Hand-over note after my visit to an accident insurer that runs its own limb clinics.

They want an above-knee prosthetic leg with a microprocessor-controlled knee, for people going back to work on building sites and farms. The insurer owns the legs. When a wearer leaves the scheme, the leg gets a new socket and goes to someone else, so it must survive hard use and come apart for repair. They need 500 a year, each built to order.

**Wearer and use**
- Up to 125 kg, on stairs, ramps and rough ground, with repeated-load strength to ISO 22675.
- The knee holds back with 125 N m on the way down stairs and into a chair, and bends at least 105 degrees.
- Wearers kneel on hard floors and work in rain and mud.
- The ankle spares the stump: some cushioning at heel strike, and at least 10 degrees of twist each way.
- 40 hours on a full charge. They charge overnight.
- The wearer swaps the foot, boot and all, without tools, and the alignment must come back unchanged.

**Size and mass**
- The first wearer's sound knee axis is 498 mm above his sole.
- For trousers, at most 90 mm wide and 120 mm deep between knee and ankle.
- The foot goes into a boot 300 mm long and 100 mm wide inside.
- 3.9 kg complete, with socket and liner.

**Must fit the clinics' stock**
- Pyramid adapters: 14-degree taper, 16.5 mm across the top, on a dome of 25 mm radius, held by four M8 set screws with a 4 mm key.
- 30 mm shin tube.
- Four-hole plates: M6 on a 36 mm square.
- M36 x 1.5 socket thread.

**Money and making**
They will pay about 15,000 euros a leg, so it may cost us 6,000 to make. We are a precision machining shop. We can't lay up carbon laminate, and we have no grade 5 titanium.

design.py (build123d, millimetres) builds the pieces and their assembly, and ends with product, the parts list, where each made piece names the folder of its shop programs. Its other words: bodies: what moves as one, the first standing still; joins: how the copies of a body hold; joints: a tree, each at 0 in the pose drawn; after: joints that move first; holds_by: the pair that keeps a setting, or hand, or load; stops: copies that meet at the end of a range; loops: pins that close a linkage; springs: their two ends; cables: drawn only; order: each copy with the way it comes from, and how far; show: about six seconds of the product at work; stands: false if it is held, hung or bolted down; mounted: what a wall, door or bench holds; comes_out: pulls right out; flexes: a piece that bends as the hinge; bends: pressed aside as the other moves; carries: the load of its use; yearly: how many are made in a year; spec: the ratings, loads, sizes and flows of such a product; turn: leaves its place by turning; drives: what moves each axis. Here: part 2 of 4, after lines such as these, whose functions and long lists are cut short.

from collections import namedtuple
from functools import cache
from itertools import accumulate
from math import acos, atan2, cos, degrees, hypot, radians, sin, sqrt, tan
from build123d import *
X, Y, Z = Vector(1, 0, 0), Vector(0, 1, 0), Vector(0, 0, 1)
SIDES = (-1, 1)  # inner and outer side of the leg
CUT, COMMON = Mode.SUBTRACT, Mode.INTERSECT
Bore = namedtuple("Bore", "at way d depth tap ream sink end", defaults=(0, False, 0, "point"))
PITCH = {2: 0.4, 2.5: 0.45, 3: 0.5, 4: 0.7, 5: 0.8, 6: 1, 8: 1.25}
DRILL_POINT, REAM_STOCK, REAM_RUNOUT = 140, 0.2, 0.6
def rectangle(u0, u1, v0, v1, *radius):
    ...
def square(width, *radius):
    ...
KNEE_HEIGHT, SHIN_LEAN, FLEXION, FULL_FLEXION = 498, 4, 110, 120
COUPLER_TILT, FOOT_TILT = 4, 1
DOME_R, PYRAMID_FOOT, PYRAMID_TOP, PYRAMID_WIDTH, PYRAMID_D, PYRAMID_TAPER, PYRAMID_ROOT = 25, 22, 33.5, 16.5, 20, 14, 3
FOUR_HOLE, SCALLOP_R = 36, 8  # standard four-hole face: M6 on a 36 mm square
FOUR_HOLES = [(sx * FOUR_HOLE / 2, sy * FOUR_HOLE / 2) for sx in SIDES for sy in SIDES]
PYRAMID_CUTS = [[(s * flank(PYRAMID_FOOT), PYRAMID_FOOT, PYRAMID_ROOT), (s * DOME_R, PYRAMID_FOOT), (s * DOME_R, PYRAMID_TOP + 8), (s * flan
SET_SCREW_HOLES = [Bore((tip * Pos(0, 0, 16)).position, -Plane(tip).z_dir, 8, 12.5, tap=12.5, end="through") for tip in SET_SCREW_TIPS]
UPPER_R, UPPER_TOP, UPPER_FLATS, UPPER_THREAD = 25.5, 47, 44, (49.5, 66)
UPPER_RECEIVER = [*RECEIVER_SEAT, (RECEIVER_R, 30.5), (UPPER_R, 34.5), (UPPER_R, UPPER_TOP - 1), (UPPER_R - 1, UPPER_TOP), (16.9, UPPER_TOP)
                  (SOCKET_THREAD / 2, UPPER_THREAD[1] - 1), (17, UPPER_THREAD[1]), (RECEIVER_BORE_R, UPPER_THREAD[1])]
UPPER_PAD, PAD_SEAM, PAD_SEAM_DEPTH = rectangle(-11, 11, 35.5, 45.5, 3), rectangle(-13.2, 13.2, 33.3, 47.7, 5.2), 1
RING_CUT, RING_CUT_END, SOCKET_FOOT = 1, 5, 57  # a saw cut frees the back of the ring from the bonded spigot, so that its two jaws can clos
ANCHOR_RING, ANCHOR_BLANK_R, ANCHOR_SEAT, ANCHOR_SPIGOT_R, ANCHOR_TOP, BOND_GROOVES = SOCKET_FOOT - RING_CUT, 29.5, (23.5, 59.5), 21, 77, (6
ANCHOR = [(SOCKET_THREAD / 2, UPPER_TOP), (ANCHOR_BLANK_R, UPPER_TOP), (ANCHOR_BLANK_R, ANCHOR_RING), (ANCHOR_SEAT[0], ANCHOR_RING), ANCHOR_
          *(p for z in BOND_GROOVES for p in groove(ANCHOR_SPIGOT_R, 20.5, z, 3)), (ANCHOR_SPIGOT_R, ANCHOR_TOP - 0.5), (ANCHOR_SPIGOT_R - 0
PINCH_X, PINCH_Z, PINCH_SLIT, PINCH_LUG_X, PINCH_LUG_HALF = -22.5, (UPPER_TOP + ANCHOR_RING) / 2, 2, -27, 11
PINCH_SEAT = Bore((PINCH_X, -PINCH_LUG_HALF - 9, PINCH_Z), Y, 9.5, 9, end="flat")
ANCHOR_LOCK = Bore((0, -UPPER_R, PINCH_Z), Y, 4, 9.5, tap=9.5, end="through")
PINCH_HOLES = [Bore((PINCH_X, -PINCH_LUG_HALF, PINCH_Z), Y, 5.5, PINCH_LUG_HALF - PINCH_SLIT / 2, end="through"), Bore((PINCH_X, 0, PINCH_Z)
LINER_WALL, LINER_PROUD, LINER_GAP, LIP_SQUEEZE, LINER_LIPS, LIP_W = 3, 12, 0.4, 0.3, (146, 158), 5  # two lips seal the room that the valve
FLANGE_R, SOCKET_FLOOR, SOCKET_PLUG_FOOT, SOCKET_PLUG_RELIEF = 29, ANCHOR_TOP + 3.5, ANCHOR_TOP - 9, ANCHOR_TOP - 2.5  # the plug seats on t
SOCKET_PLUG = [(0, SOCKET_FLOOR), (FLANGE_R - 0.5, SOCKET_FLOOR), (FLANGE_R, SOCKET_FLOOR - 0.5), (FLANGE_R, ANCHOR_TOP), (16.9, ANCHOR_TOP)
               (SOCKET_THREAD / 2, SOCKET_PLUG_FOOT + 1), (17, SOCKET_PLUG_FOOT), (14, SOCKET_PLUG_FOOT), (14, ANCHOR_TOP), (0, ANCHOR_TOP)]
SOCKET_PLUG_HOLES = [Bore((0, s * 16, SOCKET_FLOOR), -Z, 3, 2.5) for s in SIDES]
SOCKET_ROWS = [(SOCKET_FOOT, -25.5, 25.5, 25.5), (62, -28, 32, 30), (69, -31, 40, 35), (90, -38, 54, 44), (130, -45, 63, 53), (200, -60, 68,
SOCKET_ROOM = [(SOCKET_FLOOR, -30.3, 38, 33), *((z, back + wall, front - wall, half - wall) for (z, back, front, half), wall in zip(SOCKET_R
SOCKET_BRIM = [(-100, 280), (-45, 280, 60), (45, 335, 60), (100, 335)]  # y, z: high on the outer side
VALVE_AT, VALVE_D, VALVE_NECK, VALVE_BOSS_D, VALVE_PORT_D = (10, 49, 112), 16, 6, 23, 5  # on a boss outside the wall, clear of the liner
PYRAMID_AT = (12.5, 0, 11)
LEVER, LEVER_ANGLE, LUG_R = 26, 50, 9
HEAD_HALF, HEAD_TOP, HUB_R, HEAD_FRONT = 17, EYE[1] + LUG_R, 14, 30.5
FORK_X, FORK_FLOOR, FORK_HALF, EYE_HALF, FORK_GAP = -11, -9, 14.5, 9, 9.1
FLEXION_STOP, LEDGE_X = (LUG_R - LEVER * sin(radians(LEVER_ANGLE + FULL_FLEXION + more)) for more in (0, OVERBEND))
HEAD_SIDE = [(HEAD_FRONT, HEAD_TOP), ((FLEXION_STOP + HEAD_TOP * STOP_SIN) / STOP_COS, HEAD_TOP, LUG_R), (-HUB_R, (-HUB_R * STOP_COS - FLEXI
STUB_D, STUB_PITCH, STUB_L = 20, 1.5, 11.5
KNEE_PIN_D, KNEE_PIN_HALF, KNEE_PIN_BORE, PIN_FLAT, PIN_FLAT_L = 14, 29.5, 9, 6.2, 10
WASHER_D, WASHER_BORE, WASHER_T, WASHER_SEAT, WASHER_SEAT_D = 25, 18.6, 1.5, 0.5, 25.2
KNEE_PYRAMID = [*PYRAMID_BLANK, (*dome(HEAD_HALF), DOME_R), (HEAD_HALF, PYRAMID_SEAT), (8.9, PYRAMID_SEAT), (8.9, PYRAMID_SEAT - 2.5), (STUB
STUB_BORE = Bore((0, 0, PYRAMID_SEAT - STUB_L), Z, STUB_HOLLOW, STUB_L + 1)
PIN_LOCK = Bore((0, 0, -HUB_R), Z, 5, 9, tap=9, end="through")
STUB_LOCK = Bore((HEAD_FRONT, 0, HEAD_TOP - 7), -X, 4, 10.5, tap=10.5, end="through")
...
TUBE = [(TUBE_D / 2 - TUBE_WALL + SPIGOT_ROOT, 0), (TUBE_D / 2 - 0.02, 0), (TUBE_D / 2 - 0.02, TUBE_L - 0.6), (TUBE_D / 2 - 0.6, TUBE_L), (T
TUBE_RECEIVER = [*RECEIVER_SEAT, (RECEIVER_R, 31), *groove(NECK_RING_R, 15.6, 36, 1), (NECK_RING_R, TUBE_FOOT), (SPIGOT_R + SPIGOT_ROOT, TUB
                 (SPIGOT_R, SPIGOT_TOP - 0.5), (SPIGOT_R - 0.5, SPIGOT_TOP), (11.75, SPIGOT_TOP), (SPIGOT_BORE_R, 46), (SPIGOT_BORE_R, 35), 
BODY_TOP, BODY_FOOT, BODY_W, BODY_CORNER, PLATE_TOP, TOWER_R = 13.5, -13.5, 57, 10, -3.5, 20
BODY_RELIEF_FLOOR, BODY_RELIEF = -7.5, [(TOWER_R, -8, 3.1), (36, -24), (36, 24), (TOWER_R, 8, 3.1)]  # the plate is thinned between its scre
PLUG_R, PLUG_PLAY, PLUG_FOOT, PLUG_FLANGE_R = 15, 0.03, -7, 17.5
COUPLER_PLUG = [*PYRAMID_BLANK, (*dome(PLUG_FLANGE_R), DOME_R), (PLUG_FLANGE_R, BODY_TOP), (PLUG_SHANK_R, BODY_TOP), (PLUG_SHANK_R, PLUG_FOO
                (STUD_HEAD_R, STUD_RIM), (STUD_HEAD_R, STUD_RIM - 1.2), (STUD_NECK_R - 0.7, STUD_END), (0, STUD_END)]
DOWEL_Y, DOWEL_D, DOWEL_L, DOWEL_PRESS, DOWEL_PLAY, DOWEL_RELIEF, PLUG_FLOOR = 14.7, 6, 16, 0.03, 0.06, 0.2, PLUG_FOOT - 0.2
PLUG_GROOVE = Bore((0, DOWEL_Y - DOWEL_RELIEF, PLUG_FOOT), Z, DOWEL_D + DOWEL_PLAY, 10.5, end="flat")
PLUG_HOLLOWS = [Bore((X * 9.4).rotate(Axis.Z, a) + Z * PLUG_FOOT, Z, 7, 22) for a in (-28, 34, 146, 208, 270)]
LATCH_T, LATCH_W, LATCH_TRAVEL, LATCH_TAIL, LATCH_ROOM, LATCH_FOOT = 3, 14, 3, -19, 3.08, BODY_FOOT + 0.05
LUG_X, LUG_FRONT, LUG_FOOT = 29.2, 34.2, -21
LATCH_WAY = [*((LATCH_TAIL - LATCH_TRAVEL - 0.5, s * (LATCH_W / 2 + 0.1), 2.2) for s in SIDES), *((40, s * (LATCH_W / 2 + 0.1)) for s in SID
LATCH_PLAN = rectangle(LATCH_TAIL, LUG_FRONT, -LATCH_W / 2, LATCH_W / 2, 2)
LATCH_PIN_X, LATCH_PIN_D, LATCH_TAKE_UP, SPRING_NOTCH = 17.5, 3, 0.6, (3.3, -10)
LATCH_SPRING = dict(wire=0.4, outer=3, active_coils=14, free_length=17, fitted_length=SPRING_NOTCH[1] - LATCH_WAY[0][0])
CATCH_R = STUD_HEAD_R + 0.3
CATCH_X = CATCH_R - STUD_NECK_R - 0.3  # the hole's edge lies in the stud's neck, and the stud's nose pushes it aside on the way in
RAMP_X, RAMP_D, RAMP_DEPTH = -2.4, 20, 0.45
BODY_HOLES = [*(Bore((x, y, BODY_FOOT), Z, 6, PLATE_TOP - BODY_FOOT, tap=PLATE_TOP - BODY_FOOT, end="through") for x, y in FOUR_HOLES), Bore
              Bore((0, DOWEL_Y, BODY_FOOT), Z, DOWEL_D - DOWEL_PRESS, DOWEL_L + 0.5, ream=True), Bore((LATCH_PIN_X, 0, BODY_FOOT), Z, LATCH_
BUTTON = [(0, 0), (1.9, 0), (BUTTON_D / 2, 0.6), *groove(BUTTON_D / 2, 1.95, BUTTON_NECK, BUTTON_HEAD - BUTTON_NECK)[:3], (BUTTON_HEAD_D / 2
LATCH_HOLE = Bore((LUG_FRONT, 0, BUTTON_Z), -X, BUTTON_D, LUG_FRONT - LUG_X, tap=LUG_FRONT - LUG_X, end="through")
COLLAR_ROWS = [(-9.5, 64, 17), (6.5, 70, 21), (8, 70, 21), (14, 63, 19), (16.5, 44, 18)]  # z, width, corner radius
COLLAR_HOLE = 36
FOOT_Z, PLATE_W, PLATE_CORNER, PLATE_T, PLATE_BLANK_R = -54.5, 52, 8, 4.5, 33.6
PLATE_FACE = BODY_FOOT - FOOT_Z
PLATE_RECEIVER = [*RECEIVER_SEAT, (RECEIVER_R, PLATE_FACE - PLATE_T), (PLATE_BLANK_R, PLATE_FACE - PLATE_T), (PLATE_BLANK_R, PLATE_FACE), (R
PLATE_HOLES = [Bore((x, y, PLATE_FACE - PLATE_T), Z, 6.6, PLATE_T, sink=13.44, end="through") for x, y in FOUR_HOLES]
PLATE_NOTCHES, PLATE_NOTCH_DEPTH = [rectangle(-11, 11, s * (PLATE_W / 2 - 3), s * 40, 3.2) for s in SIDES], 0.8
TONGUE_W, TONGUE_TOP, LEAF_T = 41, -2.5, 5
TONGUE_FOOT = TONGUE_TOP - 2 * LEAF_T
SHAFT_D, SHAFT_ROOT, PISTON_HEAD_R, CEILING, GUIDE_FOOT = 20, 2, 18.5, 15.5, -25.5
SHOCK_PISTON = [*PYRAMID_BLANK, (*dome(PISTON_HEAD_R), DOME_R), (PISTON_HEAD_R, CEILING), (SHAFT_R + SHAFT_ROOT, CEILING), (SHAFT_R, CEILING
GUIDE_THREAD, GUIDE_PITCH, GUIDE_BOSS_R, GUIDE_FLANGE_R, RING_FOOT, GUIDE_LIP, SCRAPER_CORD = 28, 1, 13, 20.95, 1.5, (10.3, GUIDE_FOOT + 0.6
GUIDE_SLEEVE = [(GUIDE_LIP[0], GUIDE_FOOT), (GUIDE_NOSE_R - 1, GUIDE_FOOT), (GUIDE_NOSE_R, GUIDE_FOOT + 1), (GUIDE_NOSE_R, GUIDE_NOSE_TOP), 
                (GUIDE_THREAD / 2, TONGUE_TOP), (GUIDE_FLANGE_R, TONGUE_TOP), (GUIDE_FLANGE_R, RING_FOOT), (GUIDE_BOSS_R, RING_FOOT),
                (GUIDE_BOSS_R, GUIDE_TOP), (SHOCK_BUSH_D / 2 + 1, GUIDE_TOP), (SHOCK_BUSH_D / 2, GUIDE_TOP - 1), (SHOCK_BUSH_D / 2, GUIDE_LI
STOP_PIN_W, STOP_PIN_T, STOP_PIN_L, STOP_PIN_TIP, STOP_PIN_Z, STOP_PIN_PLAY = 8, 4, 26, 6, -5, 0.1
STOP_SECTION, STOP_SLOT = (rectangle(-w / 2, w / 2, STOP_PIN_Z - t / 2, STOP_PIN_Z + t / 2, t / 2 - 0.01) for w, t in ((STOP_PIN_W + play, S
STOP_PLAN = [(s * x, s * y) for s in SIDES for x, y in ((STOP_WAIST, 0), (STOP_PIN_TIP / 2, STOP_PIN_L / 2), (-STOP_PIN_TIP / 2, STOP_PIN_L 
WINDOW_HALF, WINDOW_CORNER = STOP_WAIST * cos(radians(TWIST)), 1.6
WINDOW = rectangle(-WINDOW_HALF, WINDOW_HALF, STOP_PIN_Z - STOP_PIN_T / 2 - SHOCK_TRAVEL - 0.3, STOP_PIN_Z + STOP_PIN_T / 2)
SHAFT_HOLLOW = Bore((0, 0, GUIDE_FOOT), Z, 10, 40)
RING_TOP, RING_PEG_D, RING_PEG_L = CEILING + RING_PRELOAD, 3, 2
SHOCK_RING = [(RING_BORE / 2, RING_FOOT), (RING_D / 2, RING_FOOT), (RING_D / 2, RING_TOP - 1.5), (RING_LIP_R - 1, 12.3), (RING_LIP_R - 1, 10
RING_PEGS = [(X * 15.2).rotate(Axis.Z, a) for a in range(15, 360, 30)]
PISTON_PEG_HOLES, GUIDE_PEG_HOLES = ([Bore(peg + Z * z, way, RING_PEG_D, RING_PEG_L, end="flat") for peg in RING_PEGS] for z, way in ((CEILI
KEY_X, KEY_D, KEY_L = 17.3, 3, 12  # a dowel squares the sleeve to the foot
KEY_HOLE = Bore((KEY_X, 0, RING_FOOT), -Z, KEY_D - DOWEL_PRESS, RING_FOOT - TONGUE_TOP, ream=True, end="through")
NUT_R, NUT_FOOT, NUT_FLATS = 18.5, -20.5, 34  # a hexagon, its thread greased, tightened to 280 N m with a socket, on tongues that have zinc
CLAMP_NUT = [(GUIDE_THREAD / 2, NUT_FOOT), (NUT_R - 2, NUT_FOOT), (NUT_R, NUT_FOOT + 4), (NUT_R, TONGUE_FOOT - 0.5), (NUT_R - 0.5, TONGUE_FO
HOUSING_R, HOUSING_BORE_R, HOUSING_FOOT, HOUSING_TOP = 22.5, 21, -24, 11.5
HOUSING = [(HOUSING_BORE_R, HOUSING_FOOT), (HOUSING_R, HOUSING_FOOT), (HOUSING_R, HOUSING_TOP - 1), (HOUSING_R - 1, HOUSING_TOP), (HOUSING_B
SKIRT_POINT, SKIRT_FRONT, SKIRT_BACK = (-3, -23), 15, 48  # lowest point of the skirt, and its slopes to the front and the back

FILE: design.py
WAY_X, WAY_HALF, WAY_TOP = -7, TONGUE_W / 2 + 0.2, TONGUE_TOP + 0.2
TONGUE_WAY = [(-35, -35), (WAY_X, -35), (WAY_X, -WAY_HALF), (5, -WAY_HALF), (5, WAY_HALF), (WAY_X, WAY_HALF), (WAY_X, 35), (-35, 35)]

# 1230 N on the ball of the foot bends the C-springs by 11 degrees and with 560 MPa; inside the foot shell they narrow as the moment falls,
# and they and the sole are slit along the middle, so that each side of the foot gives by itself
LEAF_W, TOE_W, LEAF_GAP, TAPER_L, TOE_CORNER = 50, 28, 1.5, 80, 5
LEAF_START, SOLE_TOP, SOLE_T = -19, -143, 4
LEAF_BENDS, LEAF_BACK, LEAF_TOE = [(28.5, 90), (60, 45), (150, 45)], 10, 42  # outer radius and angle of each bend; flats at the back and the toe
LEAF_SLOPE = (TONGUE_TOP - SOLE_TOP - LEAF_BENDS[0][0] - LEAF_BACK - LEAF_BENDS[1][0] * sin(radians(45)) - LEAF_BENDS[2][0] * (1 - cos(radians(45)))) / sin(radians(45))
TOE_BOLTS, SLIT_W, SLIT_FROM = [(122, -7.7), (122, 7.7)], 3, 2  # the faces that the bolts clamp have zinc flake but no paint
TONGUE_HOLES = [Bore((x, 0, TONGUE_FOOT), Z, d, 2 * LEAF_T, end="through") for x, d in ((0, GUIDE_THREAD + 0.4), (KEY_X, KEY_D + 0.2))]
TOE_HOLES = [Bore((x, y, SOLE_TOP), Z, 5.5, 2 * LEAF_T, end="through") for x, y in TOE_BOLTS]
SOLE_FLAT, HEEL_BEND, TOE_BEND, HEEL_L, TOE_L = (70, 135), (300, 4), (200, 5), 100, 18
SOLE_HALF = [(-51, 10, 6), (-36, 18, 20), (30, 21, 80), (80, 14, 60), (112, 22, 60), (152, 24, 20), (170, 13, 8)]
SOLE_SLIT, SOLE_HOLES = (-34, 172), [Bore((x, y, SOLE_TOP - SOLE_T), Z, 5.5, SOLE_T, sink=11.2, end="through") for x, y in TOE_BOLTS]
WEDGE_FROM, WEDGE_TO, WEDGE_W = 4, 42, 30
FOOT_WALL, FOOT_ROOM_END = 2, 173
HEEL_POCKET, TOE_POCKET, POCKET_ROOF = -41, 160, 2.2  # heel and toe of the sole leaf lie 10 deep in pockets of their own shape
# x, inner side, outer side, sole, top, widest line, fullness above and below
FOOT_ROWS = [
    (-68, -3, 3, -128, -116, -122, 0.55, 0.55),
    (-66, -11, 11, -135, -100, -123, 0.58, 0.6),
    (-62, -18, 18, -140, -82, -125, 0.63, 0.72),
    (-56, -24, 24, -142.5, -63, -126, 0.7, 0.8),
    (-45, -30, 30, -143.5, -46, -127, 0.77, 0.86),
    (-25, -34, 34, -145, -40, -128, 0.78, 0.88),
    (12, -34, 35, -147.5, -49, -131, 0.74, 0.88),
    (38, -35, 37, -149.5, -76, -134, 0.62, 0.88),
    (62, -38, 40, -151, -95, -136, 0.6, 0.88),
    (92, -42, 43, -151, -108, -138, 0.62, 0.88),
    (125, -45, 44, -151, -118, -139, 0.66, 0.88),
    (155, -43, 40, -150.5, -125, -139, 0.68, 0.88),
    (180, -40, 32, -150, -128, -140, 0.7, 0.8),
    (195, -36, 15, -149, -130, -140, 0.7, 0.72),
    (202, -29, -4, -146, -134, -140, 0.62, 0.62),
    (204, -21, -14, -142, -138, -140, 0.55, 0.55),
]
FOOT_RIM = [(-70, -74), (-10, -83, 150), (20, -81, 100), (60, -75)]
TOE_CLEFTS = [(178, -13), (179, 0), (178, 11), (176, 21)]

# ---- Where the links stand
SHIN = Pos(0, 0, KNEE_HEIGHT) * Rot(0, -SHIN_LEAN, 0)
THIGH = SHIN * Rot(0, -FLEXION, 0)
ADAPTER = THIGH * Pos(PYRAMID_AT)
TUBE_END = SHIN * Pos(0, 0, COUPLER_Z)
COUPLER = TUBE_END * Rot(0, -COUPLER_TILT, 0)
PLATE = COUPLER * Pos(0, 0, FOOT_Z)
FOOT = PLATE * Rot(0, -FOOT_TILT, 0)


def linkage(flexion):
    """The damper's length from eye to eye, and its lean in the frame."""
    a = radians(LEVER_ANGLE + flexion)
    dx, dz = -LEVER * sin(a) - LOW_PIVOT[0], LEVER * cos(a) - LOW_PIVOT[1]
    return hypot(dx, dz), degrees(atan2(dx, dz))


DAMPER_L, DAMPER_LEAN = linkage(FLEXION)
DAMPER = SHIN * Pos(LOW_PIVOT[0], 0, LOW_PIVOT[1]) * Rot(0, DAMPER_LEAN, 0)
ROD_AT = DAMPER * Pos(0, 0, DAMPER_L)
ASSIST_L = DAMPER_L + ASSIST_TOP - ASSIST_SEAT
ASSIST_SPRING = dict(wire=1.3, outer=17.8, active_coils=8.5, free_length=77, fitted_length=ASSIST_L)
HELPER_SPRING = dict(wire=1, outer=14.5, active_coils=11.25, free_length=86, fitted_length=ASSIST_L)  # wound the other way, and guided by the outer one
VALVES = [DAMPER * Pos(VALVE_X, s * VALVE_Y, 0) for s in SIDES]
MAIN_BOARD = SHIN * Plane((FACE_X, 0, BOARD_Z), x_dir=Y, z_dir=X).location
SENSOR_BOARD = SHIN * Plane.XZ.offset(-CHEEK_HALF - ANGLE_SPACER - ANGLE_BOARD_T).location


# ======== Features
def across(axis, at=0):
    """The sketch plane across an axis: (y, z) across X, (x, z) across Y, (x, y) across Z."""
    return Plane.YZ.offset(at) if axis == X else Plane.XZ.offset(-at) if axis == Y else Plane.XY.offset(at)


def outline(corners, plane=Plane.XY):
    """A sketch through (u, v) corners; a third number rounds that corner."""
    with BuildSketch(plane) as sketch:
        Polygon(*(c[:2] for c in corners), align=None)
        for u, v, radius in (c for c in corners if len(c) > 2):
            fillet(sketch.vertices().sort_by_distance((u, v, 0))[0], radius)
    return sketch.sketch


def slab(corners, axis, start, end, mode=Mode.ADD):
    extrude(outline(corners, across(axis, start)), end - start, dir=axis, mode=mode)


def turned(profile, mode=Mode.ADD):
    """Revolves (r, z) points about Z; a third number is the radius of an arc to that point."""
    with BuildSketch(Plane.XZ) as sketch:
        with BuildLine():
            for a, b in zip(profile, profile[1:] + profile[:1]):
                RadiusArc(a[:2], b[:2], b[2]) if len(b) > 2 else Line(a[:2], b)
        make_face()
    revolve(sketch.sketch, Axis.Z, mode=mode)


def post(at, way, d, length, mode=Mode.ADD, d_end=None):
    """A cylinder, or with d_end a cone, from a point along a way."""
    with Locations(Plane(Vector(at), z_dir=way)):
        up = (Align.CENTER, Align.CENTER, Align.MIN)
        Cylinder(d / 2, length, align=up, mode=mode) if d_end is None else Cone(d / 2, d_end / 2, length, align=up, mode=mode)


def tap_drill(d, pitch=None):
    return round(20 * (d - (pitch or PITCH[d])) + 0.01) / 20


def drill(holes):
    for at, way, d, depth, tap, ream, sink, end in holes:
        at = Vector(at)
        core, deep = (tap_drill(d), depth) if tap else (d - REAM_STOCK, depth + REAM_RUNOUT) if ream and end == "point" else (d, depth)
        post(at - way, way, d, 1 + (tap or depth), CUT)
        if deep > (tap or depth):
            post(at, way, core, deep, CUT)
        if end == "point":
            post(at + way * deep, way, core, core / 2 / tan(radians(DRILL_POINT / 2)), CUT, 0)
        if sink:
            post(at, way, sink, sink / 2, CUT, 0)


def pyramid_flanks():
    for way in (X, Y):
        for cut in PYRAMID_CUTS:
            slab(cut, way, -DOME_R, DOME_R, CUT)


def inset(corners, by):
    """An anticlockwise polygon with each side moved inward, by one distance or by one for each side."""
    by = by if isinstance(by, list) else [by] * len(corners)
    sides = [(Vector(*b[:2]) - Vector(*a[:2])).normalized() for a, b in zip(corners, corners[1:] + corners[:1])]
    moved = []
    for k, corner in enumerate(corners):
        p, q = sides[k - 1], sides[k]
        shift = (q * by[k - 1] - p * by[k]) / p.cross(q).Z
        moved.append((corner[0] + shift.X, corner[1] + shift.Y))
    return moved


def ruled(axis, levels):
    """A solid through polygons, each at its place along an axis."""
    return Solid.make_loft([Wire.make_polygon([across(axis, at).from_local_coords(c[:2]) for c in corners]) for at, corners in levels], ruled=True)


def faired(rows, count):
    """Rows at even steps, on curves that pass through the given ones without overshooting them."""
    steps = [hypot(b[0] - a[0], max(abs(v - u) for u, v in zip(a[1:], b[1:]))) for a, b in zip(rows, rows[1:])]
    rates = [[(v - u) / h for u, v in zip(a, b)] for a, b, h in zip(rows, rows[1:], steps)]
    slopes = [rates[0], *([2 * p * q / (p + q) if p * q > 0 else 0 for p, q in zip(a, b)] for a, b in zip(rates, rates[1:])), rates[-1]]
    out = []
    for i in range(count):
        s, k = i * sum(steps) / (count - 1), 0
        while k < len(steps) - 1 and s > steps[k]:
            s, k = s - steps[k], k + 1
        t, h = s / steps[k], steps[k]
        out.append([(1 + 2 * t) * (1 - t) ** 2 * a + t * (1 - t) ** 2 * h * p + t * t * (3 - 2 * t) * b + t * t * (t - 1) * h * q for a, b, p, q in zip(rows[k], rows[k + 1], slopes[k], slopes[k + 1])])
    return out


def oval(plane, u0, u1, v0, v1, widest=None, above=0.55, below=0.55):
    """A closed section of two smooth halves; fullness 0.55 is an ellipse, 0.9 nearly square."""
    u, v = (u0 + u1) / 2, (v0 + v1) / 2 if widest is None else widest
    edges = []
    for side, tip, full, order in ((u1, v1, above, 1), (u0, v1, above, -1), (u0, v0, below, 1), (u1, v0, below, -1)):
        poles = [(side, v), (side, v + full * (tip - v)), (u + full * (side - u), tip), (u, tip)][::order]
        edges.append(Edge.make_bezier(*(plane.from_local_coords(p) for p in poles)))
    return Wire(edges)


def lathe_piece(profile, holes=()):
    with BuildPart() as piece:
        turned(profile)
        drill(holes)
    return piece.part


def ring(inner, outer, length):
    return lathe_piece(rectangle(inner / 2, outer / 2, 0, length))


# ======== Thigh
def socket_body(rows, wall=0, floor=0):
    rows = [(z + floor * (k < 1), back + wall, front - wall, half - wall) for k, (z, back, front, half) in enumerate(rows)]
    return Solid.make_loft([oval(across(Z, z), back, front, -half, half) for z, back, front, half in faired(rows, 24)])


def socket_room(wall=0, floor=0):
    return socket_body([*SOCKET_ROOM[:-1], (365, *SOCKET_ROOM[-1][1:])], wall, floor)


def trim_brim(proud):
    slab([*((y, z + proud, *r) for y, z, *r in SOCKET_BRIM), (100, 400), (-100, 400)], X, -160, 160, CUT)


def make_socket():
    """Each socket has the shape of one wearer's limb."""
    with BuildPart() as socket:
        add(socket_body(SOCKET_ROWS))
        post(Vector(VALVE_AT) + Y * VALVE_NECK, -Y, VALVE_BOSS_D, 3 * VALVE_NECK)
        add(socket_room(), mode=CUT)
        for r, top in (ANCHOR_SEAT, (ANCHOR_SPIGOT_R, ANCHOR_TOP)):
            post((0, 0, ANCHOR_RING), Z, 2 * r + 0.4, top - ANCHOR_RING, CUT)
        post((0, 0, ANCHOR_TOP), Z, 2 * FLANGE_R + 0.6, SOCKET_FLOOR - ANCHOR_TOP + 1, CUT)
        post(VALVE_AT, Y, VALVE_D + 0.1, VALVE_NECK, CUT)
        post(VALVE_AT, -Y, VALVE_PORT_D, 2 * VALVE_NECK, CUT)
        trim_brim(0)
    return socket.part


def make_liner():
    with BuildPart() as liner:
        add(socket_room(LINER_GAP))
        for z in LINER_LIPS:
            add(socket_room(-LIP_SQUEEZE) & ruled(Z, [(z + s * LIP_W / 2, square(400)) for s in SIDES]))
        add(socket_room(LINER_GAP + LINER_WALL, LINER_WALL), mode=CUT)
        trim_brim(LINER_PROUD)
    return liner.part


def make_air_valve():
    return lathe_piece([(1.5, 0), (VALVE_D / 2, 0), (VALVE_D / 2, VALVE_NECK), (11, VALVE_NECK), (11, VALVE_NECK + 2.5), (9, VALVE_NECK + 4), (1.5, VALVE_NECK + 4)])


def pinch_ring():
    """The anchor's ring seen from below, with the lug for its screw."""
    with BuildSketch(Plane.XY.offset(UPPER_TOP)) as sketch:
        Circle(UPPER_R)
        add(outline(rectangle(PINCH_LUG_X, 0, -PINCH_LUG_HALF, PINCH_LUG_HALF, 1)))
        fillet([v for v in sketch.vertices() if -UPPER_R < v.X < 0], 3.2)
    return sketch.sketch


def make_socket_anchor():
    with BuildPart() as anchor:
        turned(ANCHOR)
        extrude(pinch_ring(), ANCHOR_TOP - UPPER_TOP, dir=Z, mode=COMMON)
        slab(rectangle(-40, 0, -PINCH_SLIT / 2, PINCH_SLIT / 2), Z, UPPER_TOP, ANCHOR_RING, CUT)
        slab(rectangle(-40, RING_CUT_END, -40, 40), Z, ANCHOR_RING, SOCKET_FOOT, CUT)
        drill([ANCHOR_LOCK, PINCH_SEAT, *PINCH_HOLES])
    return anchor.part


def make_socket_plug():
    return lathe_piece(SOCKET_PLUG, SOCKET_PLUG_HOLES)


def make_upper_receiver():
    with BuildPart() as receiver:
        turned(UPPER_RECEIVER)
        for s in SIDES:
            slab(rectangle(-UPPER_R, UPPER_R, s * UPPER_FLATS / 2, s * (UPPER_R + 1)), Z, 0, UPPER_TOP + 1, CUT)
            floor = across(Y, s * (UPPER_FLATS / 2 - PAD_SEAM_DEPTH))
            extrude(outline(PAD_SEAM, floor) - outline(UPPER_PAD, floor), PAD_SEAM_DEPTH, dir=s * Y, mode=CUT)
        drill(SET_SCREW_HOLES)
    return receiver.part


def make_knee_pyramid():
    with BuildPart() as pyramid:
        turned(KNEE_PYRAMID)
        pyramid_flanks()
        drill([STUB_BORE])
    return pyramid.part


def make_knee_head():
    with BuildPart() as head:
        slab(HEAD_SIDE, Y, -HEAD_HALF, HEAD_HALF)
        slab(rectangle(-40, FORK_FLOOR, -30, 30), Y, -FORK_GAP, FORK_GAP, CUT)
        for s in SIDES:
            slab(rectangle(-40, FORK_X, -30, 30), Y, s * FORK_HALF, s * HEAD_HALF, CUT)
            post((0, s * HEAD_HALF, 0), -s * Y, WASHER_SEAT_D, WASHER_SEAT, CUT)
        post((PYRAMID_AT[0], 0, HEAD_TOP), -Z, tap_drill(STUB_D, STUB_PITCH), STUB_HOLE_DEPTH, CUT)
        post((PYRAMID_AT[0], 0, HEAD_TOP), -Z, STUB_D, STUB_THREAD_L, CUT)
        drill([*HEAD_HOLES, PIN_LOCK, STUB_LOCK])
    return head.part

def make_knee_pin():
    with BuildPart() as pin:
        turned(KNEE_PIN)
        slab(rectangle(-KNEE_PIN_D, KNEE_PIN_D, PIN_FLAT, KNEE_PIN_D), Z, -PIN_FLAT_L / 2, PIN_FLAT_L / 2, CUT)
    return pin.part


def make_damper_pin():
    return lathe_piece(DAMPER_PIN)


def make_lower_damper_pin():
    return lathe_piece(LOWER_DAMPER_PIN)


def make_thrust_washer():
    return lathe_piece(THRUST_WASHER)


def make_magnet_cup():
    return lathe_piece(MAGNET_CUP)


# ======== Shin
@cache
def clamp_outline():
    """The tube clamp seen from below: a ring with two ears."""
    with BuildSketch() as sketch:
        Circle(FACE_X)
        Polygon(*CLAMP_EAR, align=None)
        fillet([v for v in sketch.vertices() if EAR_X < v.X < -1 and abs(v.Y) > 1], 4.2)
    return sketch.sketch


def make_frame():
    with BuildPart() as frame:
        slab(FRAME_SIDE, Y, -CHEEK_HALF, CHEEK_HALF)
        for s in SIDES:
            for top, half in FRAME_STEPS:
                slab(rectangle(-40, 40, FRAME_END, top), Y, s * half, s * CHEEK_HALF, CUT)
            for lug in RIM_LUGS:
                wall = across(Y, s * WALL_HALF)
                extrude(outline(lug, wall) & outline(FRAME_SIDE, wall), RIM_LUG_HALF - WALL_HALF, dir=s * Y)
            slab(WALL_POCKET, Y, s * (WALL_HALF - WALL_POCKET_DEPTH), s * WALL_HALF, CUT)
        slab(CHANNEL, X, -40, LEDGE_X, CUT)
        slab(DEEP_CHANNEL, X, LEDGE_X, WEB_X, CUT)
        slab(BUMPER_SEAT, X, LEDGE_X, BUMPER_SEAT_X, CUT)
        slab(BARREL_RELIEF, X, WEB_X, WEB_X + RELIEF_DEPTH, CUT)
        slab(HEAD_WAY, X, 0, 40, CUT)
        slab(BUMPER_POCKET, X, LAND_X, 40, CUT)
        slab(BAY, X, FACE_X - BAY_DEPTH, FACE_X, CUT)
        extrude(Pos(0, 0, FRAME_END) * (outline(rectangle(-40, 40, -40, 40)) - clamp_outline()), CLAMP_TOP - FRAME_END, dir=Z, mode=CUT)
        post((0, 0, FRAME_END), Z, TUBE_D, CLAMP_TOP - FRAME_END, CUT)
        slab([(-SLIT / 2, FRAME_END), (SLIT / 2, FRAME_END), (SLIT / 2, SLIT_TOP, 1.49), (-SLIT / 2, SLIT_TOP, 1.49)], X, -40, 0, CUT)
        drill([*FRAME_HOLES, *CLAMP_HOLES, CHARGE_SEAT])
    return frame.part


def pad_outline(length, width):
    return rectangle(-length / 2, length / 2, -width / 2, width / 2, 1)


def pad(length, width, thickness):
    with BuildPart() as piece:
        slab(pad_outline(length, width), Z, 0, thickness)
    return piece.part


def make_extension_bumper():
    return pad(*EXTENSION_PAD)


def make_flexion_bumper():
    return pad(*FLEXION_PAD)


def make_cell_pad():
    return pad(*CELL_PAD)


def make_main_board():
    with BuildPart() as board:
        slab(MAIN_OUTLINE, Z, 0, BOARD_T)
        drill([Bore((u, v, 0), Z, 2.2, BOARD_T, end="through") for u, v in BOARD_SCREWS])
    return board.part


def make_angle_board():
    with BuildPart() as board:
        slab(ANGLE_BOARD, Z, 0, ANGLE_BOARD_T)
        drill([Bore((u, v, 0), Z, 2.2, ANGLE_BOARD_T, end="through") for u, v in ANGLE_SCREWS])
    return board.part


def cover_roof(wall):
    x, y = COVER_SHOULDER[0] - wall / 2, COVER_SHOULDER[1] - wall
    return ruled(Z, [(z, [(0, -y), (x, -y), (front - wall, -half + wall / 2), (front - wall, half - wall / 2), (x, y), (0, y)]) for z, front, half in COVER_ROWS])


def arch(width, z=0):
    """A lead's notch in the cover's rim, or the grommet that fills it."""
    return [(COVER_X, z - width / 2), *((LEAD_X + width / 2, z + s * width / 2, width / 2 - 0.1) for s in SIDES), (COVER_X, z + width / 2)]


def make_electronics_cover():
    with BuildPart() as room:
        slab([(*corner, 2.5) for corner in inset(COVER_OUTLINE[::-1], COVER_WALL)], X, FACE_X, 40)
        add(cover_roof(COVER_WALL), mode=COMMON)
        for y, z in COVER_SCREWS:
            post((FACE_X, y, z), X, 9 if (y, z) in RIM_SCREWS else 9.6, 30, CUT)
        for z in CRADLES:
            slab(rectangle(CELL_X, 40, -24, 24), Z, z - CRADLE_L / 2, z + CRADLE_L / 2, CUT)
        post((CELL_X, 0, CELL_END - 0.3), Z, CELL_D, CELL_L + 0.6)
    with BuildPart() as cover:
        slab(COVER_OUTLINE, X, COVER_X, 40)
        add(cover_roof(0), mode=COMMON)
        add(room.part, mode=CUT)
        for y, z in RIM_SCREWS:
            post((COVER_X, y, z), X, 2 * (RIM_LUG_HALF - RIM_SCREW_Y), COVER_FLOOR)
        for y, z in COVER_SCREWS:
            post((FACE_X, y, z), X, COVER_FOOT_D, GASKET_T)  # stands on the frame, and so sets the gasket's squeeze
            post((FACE_X, y, z), X, 2.9, GASKET_T + COVER_FLOOR, CUT)
            post((COVER_X + COVER_FLOOR, y, z), X, 5.2, 30, CUT)
        for s, z in LEAD_EXITS:
            slab(arch(NOTCH_W, z), Y, 0, s * 30, CUT)
        post(VENT_AT, -X, VENT_HOLE, COVER_WALL + 1, CUT)
    return cover.part


def make_cover_gasket():
    with BuildPart() as gasket:
        slab(GASKET_OUTLINE, Z, 0, GASKET_T)
        slab(GASKET_WINDOW, Z, 0, GASKET_T, CUT)
        drill([Bore((y, z, 0), Z, GASKET_HOLE, GASKET_T, end="through") for y, z in COVER_SCREWS])
    return gasket.part


# ======== Shell
def shell_section(z, front, front_half, flute, flute_y, flute_depth, crease, crease_y, calf, calf_half, wall=0):
    """Half a section of the shin shell: crowned facets that meet in creases."""
    corners = [(front + CROWN, 0), (front, front_half), (flute + 1.6, flute_y - 0.7 - flute_depth), (flute, flute_y), (crease, crease_y), (calf, calf_half), (calf - CROWN, 0)]
    crowns = [0.2, 0.8 * CROWN, 0, 2 * CROWN, 2 * CROWN, 0.2]
    if wall:
        corners = inset(corners[:3] + corners[4:], [wall, wall * 1.03, wall * 0.85, wall * 1.1, wall * 1.1, -1])
        crowns = crowns[:2] + crowns[3:]
    points = [Vector(x, y, z) for x, y in corners]
    facets = [Edge.make_bezier(a, (a + b) / 2 + (b - a).cross(Z).normalized() * crown, b) for a, b, crown in zip(points, points[1:], crowns)]
    return Wire([*facets, Edge.make_line(points[-1], points[0])])


@cache
def shell_body(wall=0):
    return Solid.make_loft([shell_section(*row, wall) for row in faired(SHELL_ROWS, 36)])


def shell_trim(floor=0):
    """The shell's edges seen from the side, with the draft at which the mould shuts."""
    corners = rectangle(-90, 90, SHELL_END - 0.5 + floor, 0) if floor else SHELL_SIDE
    ends = (0, 2) if floor else (0, len(corners) - 2)
    draft = lambda y: [y * tan(radians(1)) if k in ends else (y - WALL_HALF) * tan(radians(SHUT_OFF)) for k in range(len(corners))]
    return ruled(Y, [(y, inset(corners, draft(y))) for y in (-2, 45)])


@cache
def shell_room(screw_side):
    """The hollow of a shell half, less its bosses and pegs."""
    mouth, end = (1.6, 1.6) if screw_side else (1.2, 1)
    boss = lathe_piece([(mouth, -1), (SHELL_BOSS_D / 2, -1), (SHELL_BOSS_D / 2 + 0.5, 40), (end, 40)])
    with BuildPart() as room:
        add(shell_body(SHELL_WALL))
        add(shell_trim(SHELL_WALL), mode=COMMON)
        post((0, 0, SHELL_END - 5), Z, TUBE_D + 1, 12)
        for x, z in SHELL_SCREWS:
            add(Pos(x, 0, z) * Rot(-90, 0, 0) * boss, mode=CUT)
        for x, z in SHELL_PEGS:
            post((x, WALL_HALF, z), Y, 4.4, 20, CUT, 5)
            post((x, WALL_HALF - 3.5, z), Y, PEG_D - 0.15, 3.5, CUT, PEG_D)
    return room.part


def shell_wells():
    """Screw wells and the charging port's hole in the outer half."""
    with BuildPart() as wells:
        for x, z in SHELL_SCREWS:
            post((x, SHELL_SEAT, z), Y, 5.8, 40, d_end=6.6)
        post((CHARGE_AT[0], 31, CHARGE_AT[1]), Y, CHARGE_D + 0.6, 12, d_end=CHARGE_D + 1)
    return wells.part


def shell_half(screw_side):
    with BuildPart() as half:
        add(shell_body())
        add(shell_trim(), mode=COMMON)
        add(shell_room(screw_side), mode=CUT)
        if screw_side:
            add(shell_wells(), mode=CUT)
    return half.part


def mirrored(shape):
    with BuildPart() as piece:
        add(shape)
        mirror(about=Plane.XZ, mode=Mode.REPLACE)
    return piece.part


def make_outer_shell():
    return shell_half(True)


def make_inner_shell():
    return mirrored(shell_half(False))


def cheek_cup(wall=0):
    lean = (CHEEK_SHOULDER - WALL_HALF) * tan(radians(1.5))
    levels = [(WALL_HALF - bool(wall), 0), (CHEEK_SHOULDER - wall / 2, lean), (CHEEK_TOP - wall * 1.3, [b + lean - wall * 0.8 for b in CHEEK_BEVELS])]
    return ruled(Y, [(y, inset(inset(CHEEK_RIM, wall), by)) for y, by in levels])


@cache
def cheek_outside():
    with BuildPart() as cheek:
        add(cheek_cup())
        add(ruled(Y, [(CHEEK_TOP - PANEL_DEPTH, inset(CHEEK_PANEL, 1.2)), (CHEEK_TOP + PANEL_DEPTH, inset(CHEEK_PANEL, -1.2))]), mode=CUT)
        slab(CHEEK_TAB, Y, WALL_HALF, WALL_HALF + CHEEK_WALL)
        drill([Bore((x, WALL_HALF, z), Y, 3.4, CHEEK_WALL, end="through") for x, z in CHEEK_SCREWS])
    return cheek.part


def lead_notch():
    return ruled(Y, [(y, inset(LEAD_NOTCH, by)) for y, by in ((WALL_HALF - 1, 0), (CHEEK_SHOULDER - 1.5, 0.65))])


def cheek_room(notched):
    with BuildPart() as room:
        add(cheek_cup(CHEEK_WALL))
        if notched:
            add(lead_notch())
        post((CHEEK_PEG[0], CHEEK_HALF, CHEEK_PEG[1]), Y, 4.4, 10, CUT, 4.7)
        post((CHEEK_PEG[0], CHEEK_HALF - 3.5, CHEEK_PEG[1]), Y, PEG_D - 0.15, 3.5, CUT, PEG_D)
    return room.part


def cheek(notched):
    with BuildPart() as piece:
        add(cheek_outside())
        add(cheek_room(notched), mode=CUT)
    return piece.part


def make_outer_cheek():
    return cheek(True)


def make_inner_cheek():
    return mirrored(cheek(False))


def shield_face(behind=0):
    """All that lies behind the shield's face."""
    levels, far = [], 3 * SHIELD_WING - 2 * SHIELD_FACET
    for z, facet, wing in [(60, *SHIELD_ROWS[0][1:]), *SHIELD_ROWS, (-100, *SHIELD_ROWS[-1][1:])]:
        edge = 3 * wing - 2 * facet - behind
        levels.append((z, [(0, -far), (edge, -far), (facet - behind, -SHIELD_FACET), (facet - behind, SHIELD_FACET), (edge, far), (0, far)]))
    return ruled(Z, levels)


def shield_rib(y0, y1, z0, z1, *reliefs):
    """A drafted rib behind the shield, cut back to outlines seen from the side."""
    root, corners = SHIELD_ROWS[2][1], rectangle(y0, y1, z0, z1)
    with BuildPart() as rib:
        add(ruled(X, [(x, inset(corners, (root - x) * tan(radians(RIB_DRAFT)))) for x in (WEB_X, root)]))
        for relief in reliefs:
            slab(relief, Y, -SHIELD_WING, SHIELD_WING, CUT)
    return rib.part


def shield_room():
    with BuildPart() as room:
        add(shield_face(SHIELD_T))
        for s in SIDES:
            add(shield_rib(s * SHIELD_WEB_Y - RIB_ROOT / 2, s * SHIELD_WEB_Y + RIB_ROOT / 2, *SHIELD_WEB_Z, FRAME_SIDE, WEB_RELIEF), mode=CUT)
        for z in SHIELD_RIBS:
            add(shield_rib(-SHIELD_WEB_Y, SHIELD_WEB_Y, z - RIB_ROOT / 2, z + RIB_ROOT / 2, RIB_RELIEF), mode=CUT)
        for y, z in SHIELD_SCREWS:
            post((FACE_X, y, z), X, 6.4, 30, CUT, 7.2)
            post((FACE_X, y, z), X, 2.4, 26.5, d_end=2)
    return room.part


def make_knee_shield():
    with BuildPart() as shield:
        slab(SHIELD_OUTLINE, X, FACE_X, 60)
        add(shield_face(), mode=COMMON)
        add(shield_room(), mode=CUT)
    return shield.part


# ======== Damper
@cache
def barrel_outline(block):
    """The cylinder's section: the barrel drawn out to the lobe over its gallery, or to the two of the valve block."""
    lobes = [(BLOCK_BACK + BLOCK_R, s * VALVE_Y, BLOCK_R) for s in SIDES] if block else [(GALLERY_X, VALVE_Y, LOBE_R)]
    with BuildSketch() as sketch:
        Circle(BARREL_R)
        for x, y, r in lobes:
            normals = [Vector(x, y).normalized().rotate(Axis.Z, s * degrees(acos((BARREL_R - r) / hypot(x, y)))) for s in SIDES]
            Polygon(normals[0] * BARREL_R, *(Vector(x, y) + n * r for n in normals), normals[1] * BARREL_R, align=None)
            with Locations((x, y)):
                Circle(r)
        if block:
            with Locations((BLOCK_BACK + BLOCK_R, 0)):
                Rectangle(2 * BLOCK_R, 2 * VALVE_Y)
    return sketch.sketch


def make_cylinder():
    with BuildPart() as cylinder:
        extrude(Pos(0, 0, BARREL_FOOT) * barrel_outline(False), BARREL_TOP - BARREL_FOOT, dir=Z)
        extrude(Pos(0, 0, BLOCK_FOOT) * barrel_outline(True), BLOCK_TOP - BLOCK_FOOT, dir=Z)
        for mouth, floor, way, thread_d in ((BARREL_TOP, CHAMBER_FOOT, -Z, GLAND_THREAD_D), (BARREL_FOOT, RESERVOIR_TOP, Z, CAP_THREAD_D)):
            for d, depth in ((BORE_D, abs(floor - mouth)), (thread_d - 1, THREAD_L + THREAD_RUNOUT), (thread_d, THREAD_L)):
                post((0, 0, mouth), way, d, depth, CUT)
            post(Z * mouth + way * (THREAD_L + THREAD_RUNOUT), way, thread_d - 2 + 2 * LEAD_IN, LEAD_IN, CUT, thread_d - 2)
        post((0, 0, GLAND_SEAT_FOOT), Z, GLAND_SEAT_D, BARREL_TOP - GLAND_SEAT_FOOT, CUT)
        post((0, 0, GLAND_SEAT_FOOT), -Z, BORE_D + 2 * LEAD_IN, LEAD_IN, CUT, BORE_D)
        post((0, 0, ASSIST_SEAT), Z, ASSIST_ROOM[1], CHAMBER_FOOT - ASSIST_SEAT, CUT)
        for x, d in ((REFILL_X, REFILL_D), (RELIEF_X, RELIEF_D)):
            post((x, 0, RESERVOIR_TOP), Z, d, CHAMBER_FOOT - RESERVOIR_TOP, CUT)
        drill([*VALVE_HOLES, *CHECK_HOLES, *MOUNT_TAPS, *CROSS_DRILLINGS, *GALLERY, ROD_PORT, PROBE_HOLE])
    return cylinder.part


def make_gland():
    return lathe_piece(GLAND, SPANNER_HOLES)


def make_end_cap():
    with BuildPart() as cap:
        turned(END_CAP)
        extrude(Pos(0, 0, -EYE_R) * (outline(square(30)) - outline(CAP_EYE)), CAP_FLANGE + EYE_R, dir=Z, mode=CUT)
        drill(CAP_HOLES)
    return cap.part


def make_reservoir_piston():
    return lathe_piece(FLOAT)


def coil(spring):
    return ring(spring["outer"] - 2 * spring["wire"], spring["outer"], spring["fitted_length"])


def make_reservoir_spring():
    return coil(FLOAT_SPRING)


def make_assist_spring():
    return coil(ASSIST_SPRING)


def make_helper_spring():
    return coil(HELPER_SPRING)


def make_piston():
    with BuildPart() as piston:
        turned(PISTON)
        turned(rectangle(ASSIST_ROOM[0] / 2, ASSIST_ROOM[1] / 2, PISTON_FOOT, ASSIST_TOP), CUT)
    return piston.part


def make_piston_rod():
    return lathe_piece(ROD)


def make_rod_eye():
    with BuildPart() as eye:
        slab(ROD_EYE, Y, -EYE_HALF, EYE_HALF)
        drill(EYE_HOLES)
        post((0, 0, EYE_FOOT), Z, ROD_THREAD, EYE_THREAD_END - EYE_FOOT, CUT)
    return eye.part


def make_valve_sleeve():
    return lathe_piece(SLEEVE, [SLEEVE_PORT, HOME_HOLE])


def make_valve_core():
    with BuildPart() as core:
        turned(CORE)
        for s in SIDES:
            slab(rectangle(-CORE_D, CORE_D, s * TONGUE_HALF, s * CORE_D), Z, TONGUE_ROOT, CORE_TOP, CUT)
        slab(HOME_NOTCH, Z, CORE_FOOT, HOME_TOP, CUT)
        for way in METER_WAYS:
            with Locations(Plane(way * METER_R + Z * INLET_Z, x_dir=way, z_dir=Z)):
                Box(1, CORE_D, METER_W, align=(Align.MIN, Align.CENTER, Align.CENTER), mode=CUT)
        drill([*CORE_BORES, CORE_PORT, DRAIN_HOLE])
    return core.part

def make_valve_coupler():
    with BuildPart() as coupler:
        turned(VALVE_COUPLER)
        slab(rectangle(-CORE_D, CORE_D, -TONGUE / 2, TONGUE / 2), Z, COUPLER_FOOT, COUPLER_FOOT + COUPLER_SLOT, CUT)
        slab(rectangle(-TONGUE / 2, TONGUE / 2, -CORE_D, CORE_D), Z, COUPLER_TOP - COUPLER_SLOT, COUPLER_TOP, CUT)
    return coupler.part


def valve_outline(r):
    return rectangle(VALVE_X - r, VALVE_X + r, -VALVE_Y - r, VALVE_Y + r, r - 0.1)


def make_motor_mount():
    with BuildPart() as mount:
        slab(valve_outline(MOUNT_R), Z, BLOCK_TOP, MOUNT_TOP)
        for s in SIDES:
            post((VALVE_X, s * VALVE_Y, MOUNT_TOP), -Z, tap_drill(NOSE_D, NOSE_PITCH), CHAMBER_L, CUT)
            post((VALVE_X, s * VALVE_Y, MOUNT_TOP), -Z, NOSE_D, NOSE_THREAD_L, CUT)
        drill(MOUNT_HOLES)
    return mount.part


def make_motor_hood():
    """Its slots are open below, so that it slides down over the motors and their leads."""
    with BuildPart() as hood:
        slab(rectangle(VALVE_X - HOOD_R - 0.5, VALVE_X + HOOD_R - 0.5, -VALVE_Y - HOOD_R, VALVE_Y + HOOD_R, HOOD_R - 0.6), Z, MOUNT_TOP, HOOD_TOP)
        chamfer(hood.edges().group_by(Axis.Z)[-1], 0.8)
        for s in SIDES:
            post((VALVE_X, s * VALVE_Y, MOUNT_TOP), Z, MOTOR_D + 0.2, MOTOR_L + 0.3, CUT)
            slab(rectangle(VALVE_X - 1.5, VALVE_X + 1.5, s * (VALVE_Y + 4), s * (VALVE_Y + HOOD_R + 1)), Z, MOUNT_TOP, MOTOR_LEAD_Z + 1.5, CUT)
        for s, x in zip(SIDES, MOUNT_SCREWS):
            post((x, 0, MOUNT_TOP), Z, 3.4, HOOD_FLOOR, CUT)
            post((x, 0, MOUNT_TOP + HOOD_FLOOR), Z, HOOD_WELL, MOTOR_L, CUT)
            slab(rectangle(x, x + s * HOOD_R, -HOOD_WELL / 2, HOOD_WELL / 2), Z, MOUNT_TOP + HOOD_FLOOR, HOOD_TOP, CUT)
    return hood.part


# ======== Tube adapter and coupler
def make_shin_tube():
    return lathe_piece(TUBE)


def scallops(top):
    for x, y in FOUR_HOLES:
        post((x, y, 0), Z, 2 * SCALLOP_R, top, CUT)


def make_tube_receiver():
    with BuildPart() as receiver:
        turned(TUBE_RECEIVER)
        scallops(TUBE_FOOT)
        drill(SET_SCREW_HOLES)
    return receiver.part


def make_plate_receiver():
    with BuildPart() as receiver:
        turned(PLATE_RECEIVER)
        slab(square(PLATE_W, PLATE_CORNER), Z, 0, PLATE_FACE, COMMON)
        scallops(PLATE_FACE - PLATE_T)
        for notch in PLATE_NOTCHES:
            slab(notch, Z, PLATE_FACE - PLATE_NOTCH_DEPTH, PLATE_FACE, CUT)
        drill(SET_SCREW_HOLES + PLATE_HOLES)
    return receiver.part


def make_coupler_plug():
    with BuildPart() as plug:
        turned(COUPLER_PLUG)
        pyramid_flanks()
        drill([PLUG_GROOVE, *PLUG_HOLLOWS])
    return plug.part


def body_reliefs():
    with BuildSketch(Plane.XY.offset(BODY_RELIEF_FLOOR)) as reliefs:
        with PolarLocations(0, 4):
            add(outline(BODY_RELIEF))
    return reliefs.sketch


def make_coupler_body():
    with BuildPart() as body:
        slab(square(BODY_W, BODY_CORNER), Z, BODY_FOOT, PLATE_TOP)
        post((0, 0, PLATE_TOP), Z, 2 * TOWER_R, BODY_TOP - PLATE_TOP)
        extrude(body_reliefs(), PLATE_TOP - BODY_RELIEF_FLOOR, dir=Z, mode=CUT)
        post((0, 0, BODY_TOP), -Z, 2 * PLUG_R, BODY_TOP - PLUG_FLOOR, CUT)
        slab(LATCH_WAY, Z, BODY_FOOT, BODY_FOOT + LATCH_ROOM, CUT)
        drill(BODY_HOLES)
    return body.part


def latch_cutouts():
    """Hole for the plug's stud, slot for the latch pin, and notch for the spring with its corners relieved."""
    width, seat = SPRING_NOTCH
    with BuildSketch() as cutouts:
        with Locations(((CATCH_X + LATCH_TRAVEL) / 2, 0)):
            SlotCenterToCenter(LATCH_TRAVEL - CATCH_X, 2 * CATCH_R)
        with Locations((LATCH_PIN_X + (LATCH_TRAVEL - LATCH_TAKE_UP) / 2, 0)):
            SlotCenterToCenter(LATCH_TRAVEL + LATCH_TAKE_UP - 0.3, LATCH_PIN_D + 0.3)
        with Locations((LATCH_TAIL - 1, 0)):
            Rectangle(2 * (seat - LATCH_TAIL), width)
        with Locations((seat - 1.1, 0)):
            SlotCenterToCenter(width, 2.2, rotation=90)
    return cutouts.sketch


def make_latch():
    with BuildPart() as latch:
        slab(LATCH_PLAN, Z, LUG_FOOT, LATCH_FOOT + LATCH_T)
        slab(rectangle(LATCH_TAIL, LUG_X, -LATCH_W, LATCH_W), Z, LUG_FOOT, LATCH_FOOT, CUT)
        extrude(Pos(0, 0, LATCH_FOOT) * latch_cutouts(), LATCH_T, dir=Z, mode=CUT)
        post((RAMP_X, -LATCH_W, LATCH_FOOT + RAMP_DEPTH - RAMP_D / 2), Y, RAMP_D, 2 * LATCH_W, CUT)
        drill([LATCH_HOLE])
    return latch.part


def make_latch_button():
    return lathe_piece(BUTTON)


def make_latch_spring():
    return coil(LATCH_SPRING)


def squircle_loft(rows):
    return Solid.make_loft([outline(square(width, radius), across(Z, z)).wire() for z, width, radius in rows], ruled=True)


def collar_room():
    with BuildPart() as room:
        add(squircle_loft([(COLLAR_ROWS[0][0] - 1, BODY_W + 0.05, BODY_CORNER), (PLATE_TOP, BODY_W - 0.2, BODY_CORNER), (10, BODY_W - 0.8, 15), (BODY_TOP, 50, 15)]))
        post((0, 0, BODY_TOP), Z, COLLAR_HOLE, 4, d_end=COLLAR_HOLE - 0.2)
    return room.part


def make_collar():
    with BuildPart() as collar:
        add(squircle_loft(COLLAR_ROWS))
        add(collar_room(), mode=CUT)
    return collar.part


# ======== Shock unit and foot
def make_shock_housing():
    x, z = SKIRT_POINT
    with BuildPart() as housing:
        turned(HOUSING)
        slab(TONGUE_WAY, Z, HOUSING_FOOT, WAY_TOP, CUT)
        slab([(x - 14, z + 14 * tan(radians(SKIRT_BACK))), (x, z), (x + 30, z + 30 * tan(radians(SKIRT_FRONT))), (x + 30, -40), (x - 14, -40)], Y, -30, 30, CUT)
    return housing.part


def make_shock_piston():
    with BuildPart() as piston:
        turned(SHOCK_PISTON)
        pyramid_flanks()
        slab(STOP_SLOT, Y, -SHAFT_D, SHAFT_D, CUT)
        drill([SHAFT_HOLLOW, *PISTON_PEG_HOLES])
    return piston.part


def make_stop_pin():
    with BuildPart() as pin:
        slab(STOP_SECTION, Y, -STOP_PIN_L / 2, STOP_PIN_L / 2)
        slab(STOP_PLAN, Z, STOP_PIN_Z - STOP_PIN_T, STOP_PIN_Z + STOP_PIN_T, COMMON)
    return pin.part


def stop_window():
    """The window for the stop pin, with its corners relieved."""
    with BuildSketch(across(Y)) as window:
        Polygon(*WINDOW, align=None)
        with Locations(*inset(WINDOW, 0.75 * WINDOW_CORNER)):
            Circle(WINDOW_CORNER)
    return window.sketch


def make_guide_sleeve():
    with BuildPart() as sleeve:
        turned(GUIDE_SLEEVE)
        extrude(stop_window(), GUIDE_THREAD, both=True, mode=CUT)
        drill([KEY_HOLE, *GUIDE_PEG_HOLES])
    return sleeve.part


def nut_hexagon():
    with BuildSketch() as hexagon:
        RegularPolygon(NUT_FLATS / 2, 6, major_radius=False)
    return hexagon.sketch


def make_clamp_nut():
    with BuildPart() as nut:
        turned(CLAMP_NUT)
        with BuildSketch(across(Z, NUT_FOOT)):
            add(nut_hexagon())
        extrude(amount=TONGUE_FOOT - NUT_FOOT, mode=COMMON)
    return nut.part


def make_shock_ring():
    """The spring of both shock and twist, pegged at its ends and drawn at its free length."""
    with BuildPart() as spring:
        turned(SHOCK_RING)
        for peg in RING_PEGS:
            post(peg + Z * (RING_FOOT - RING_PEG_L), Z, RING_PEG_D, RING_TOP - RING_FOOT + 2 * RING_PEG_L)
    return spring.part


def strip_line(start, heading, runs, depth):
    """The line that lies so deep under a formed strip's outer face. That face runs from start; a run is a length, or an outer radius and an angle to the left."""
    at, way, edges = Vector(*start), Vector(*heading), []
    for run in runs:
        left = Z.cross(way)
        if isinstance(run, tuple):
            centre = at + left * run[0]
            points = [centre + (at - centre).rotate(Axis.Z, run[1] * k / 2) for k in range(3)]
            edges.append(Edge.make_three_point_arc(*(p + (centre - p) * (depth / run[0]) for p in points)))
            way = way.rotate(Axis.Z, run[1])
        else:
            points = [at, at + way * run]
            edges.append(Edge.make_line(*(p + left * depth for p in points)))
        at = points[-1]
    return [Plane.XZ * edge for edge in edges]


def strip(start, heading, runs, thickness):
    """The side view of a formed strip."""
    outer, inner = (strip_line(start, heading, runs, depth) for depth in (0, thickness))
    return Face(Wire([*outer, *inner, Edge.make_line(outer[0] @ 0, inner[0] @ 0), Edge.make_line(outer[-1] @ 1, inner[-1] @ 1)]))


def leaf_runs(layer):
    """Flats and bends of the outer (0) or inner (1) C-spring, from its tongue to its toe."""
    a, b, c = ((r - layer * LEAF_T, angle) for r, angle in LEAF_BENDS)
    return [TONGUE_W / 2 - LEAF_START - layer * LEAF_GAP, a, LEAF_BACK, b, LEAF_SLOPE, c, LEAF_TOE - layer * LEAF_GAP]


def leaf_side(layer, thickness=LEAF_T, form=strip):
    return form((TONGUE_W / 2, TONGUE_TOP - layer * LEAF_T), (-1, 0), leaf_runs(layer), thickness)


def leaf_tapers(ends):
    """From the lengths at which a leaf's runs end: where its flare and its taper are narrow, how narrow, and where they have the full width."""
    return [(ends[0], TONGUE_W, ends[1]), (ends[4] + TAPER_L, TOE_W, ends[4])]


def c_spring(layer):
    middle = leaf_side(layer, LEAF_T / 2, strip_line)
    ends = list(accumulate(edge.length for edge in middle))

    def beside(length, depth, y=0):
        """A point so far along the leaf, and so far off its middle."""
        edge, end = next((edge, end) for edge, end in zip(middle, ends) if length <= end + 1e-6)
        t = min(1 - (end - length) / edge.length, 1)
        return edge @ t + (edge % t).cross(Y) * depth + Y * y

    def run_out(length, x, drop=15):
        """All of the leaf that lies ahead of a place on it, seen from the side."""
        low, high = sorted(((p.X, p.Z) for p in (beside(length, s * LEAF_T) for s in SIDES)), key=lambda p: p[1])
        return [high, low, (low[0], low[1] - drop), (x, low[1] - drop), (x, high[1])]

    root = ends[4] + middle[5].length * SLIT_FROM / LEAF_BENDS[2][1]
    with BuildPart() as leaf:
        extrude(leaf_side(layer), LEAF_W / 2, both=True)
        for (narrow, width, wide), x, s in ((taper, x, s) for taper, x in zip(leaf_tapers(ends), (TONGUE_W, TOE_POCKET)) for s in SIDES):
            steps = [(narrow + (wide - narrow) * k / 8, (width + (LEAF_W - width) * k / 8) / 2) for k in range(10)]
            add(Solid.make_loft([Wire.make_polygon([beside(length, d * LEAF_T, s * y) for d, y in ((-1, half), (-1, 40), (1, 40), (1, half))]) for length, half in steps]), mode=CUT)
            slab(run_out(narrow, x), Y, s * width / 2, s * LEAF_W, CUT)
        slab([(0, -30), (30, -30), (30, 30), (0, 30), (0, TONGUE_W / 2 + 0.01), *((TONGUE_W / 2, s * (TONGUE_W / 2 + 0.01), TONGUE_W / 2 - 0.01) for s in SIDES[::-1]), (0, -TONGUE_W / 2 - 0.01)], Z, -20, 5, CUT)
        fillet(leaf.edges().filter_by(Axis.Z).group_by(Axis.X)[-1], TOE_CORNER)
        post(beside(root, -LEAF_T), beside(root, 1) - beside(root, 0), SLIT_W, 2 * LEAF_T, CUT)
        slab(run_out(root, TOE_POCKET, 60), Y, -SLIT_W / 2, SLIT_W / 2, CUT)
        drill(TONGUE_HOLES + TOE_HOLES)
    return leaf.part


def make_outer_spring():
    return c_spring(0)


def make_inner_spring():
    return c_spring(1)


def sole_side(thickness=SOLE_T, under=0, beyond=0):
    """The sole leaf from the side: flat under the bolts, rising to heel and toe."""
    r, a = HEEL_BEND[0], radians(HEEL_BEND[1])
    start = Vector(SOLE_FLAT[0] - r * sin(a), SOLE_TOP - SOLE_T + r * (1 - cos(a))) + Vector(-cos(a), sin(a)) * (HEEL_L + beyond) - Vector(sin(a), cos(a)) * under
    return strip((start.X, start.Y), (cos(a), -sin(a)), [HEEL_L + beyond, (r + under, HEEL_BEND[1]), SOLE_FLAT[1] - SOLE_FLAT[0], (TOE_BEND[0] + under, TOE_BEND[1]), TOE_L + beyond], thickness)


def sole_outline():
    return outline([*SOLE_HALF, *((x, -y, r) for x, y, r in SOLE_HALF[::-1])])


def sole_plan():
    with BuildSketch() as plan:
        add(sole_outline())
        with Locations((sum(SOLE_SLIT) / 2, 0)):
            SlotCenterToCenter(SOLE_SLIT[1] - SOLE_SLIT[0], SLIT_W, mode=CUT)
    return plan.sketch


def make_sole_leaf():
    with BuildPart() as sole:
        extrude(sole_side(beyond=4), 40, both=True)
        extrude(sole_plan(), -160, dir=Z, mode=COMMON)
        drill(SOLE_HOLES)
    return sole.part


def make_heel_wedge():
    with BuildPart() as wedge:
        slab([(WEDGE_FROM, -145), (WEDGE_TO, -145), (WEDGE_TO, -130), (WEDGE_FROM, -112)], Y, -WEDGE_W / 2, WEDGE_W / 2)
        extrude(leaf_side(0, 20), WEDGE_W, both=True, mode=CUT)
        extrude(sole_side(SOLE_T + 5, 5), WEDGE_W, both=True, mode=CUT)
    return wedge.part
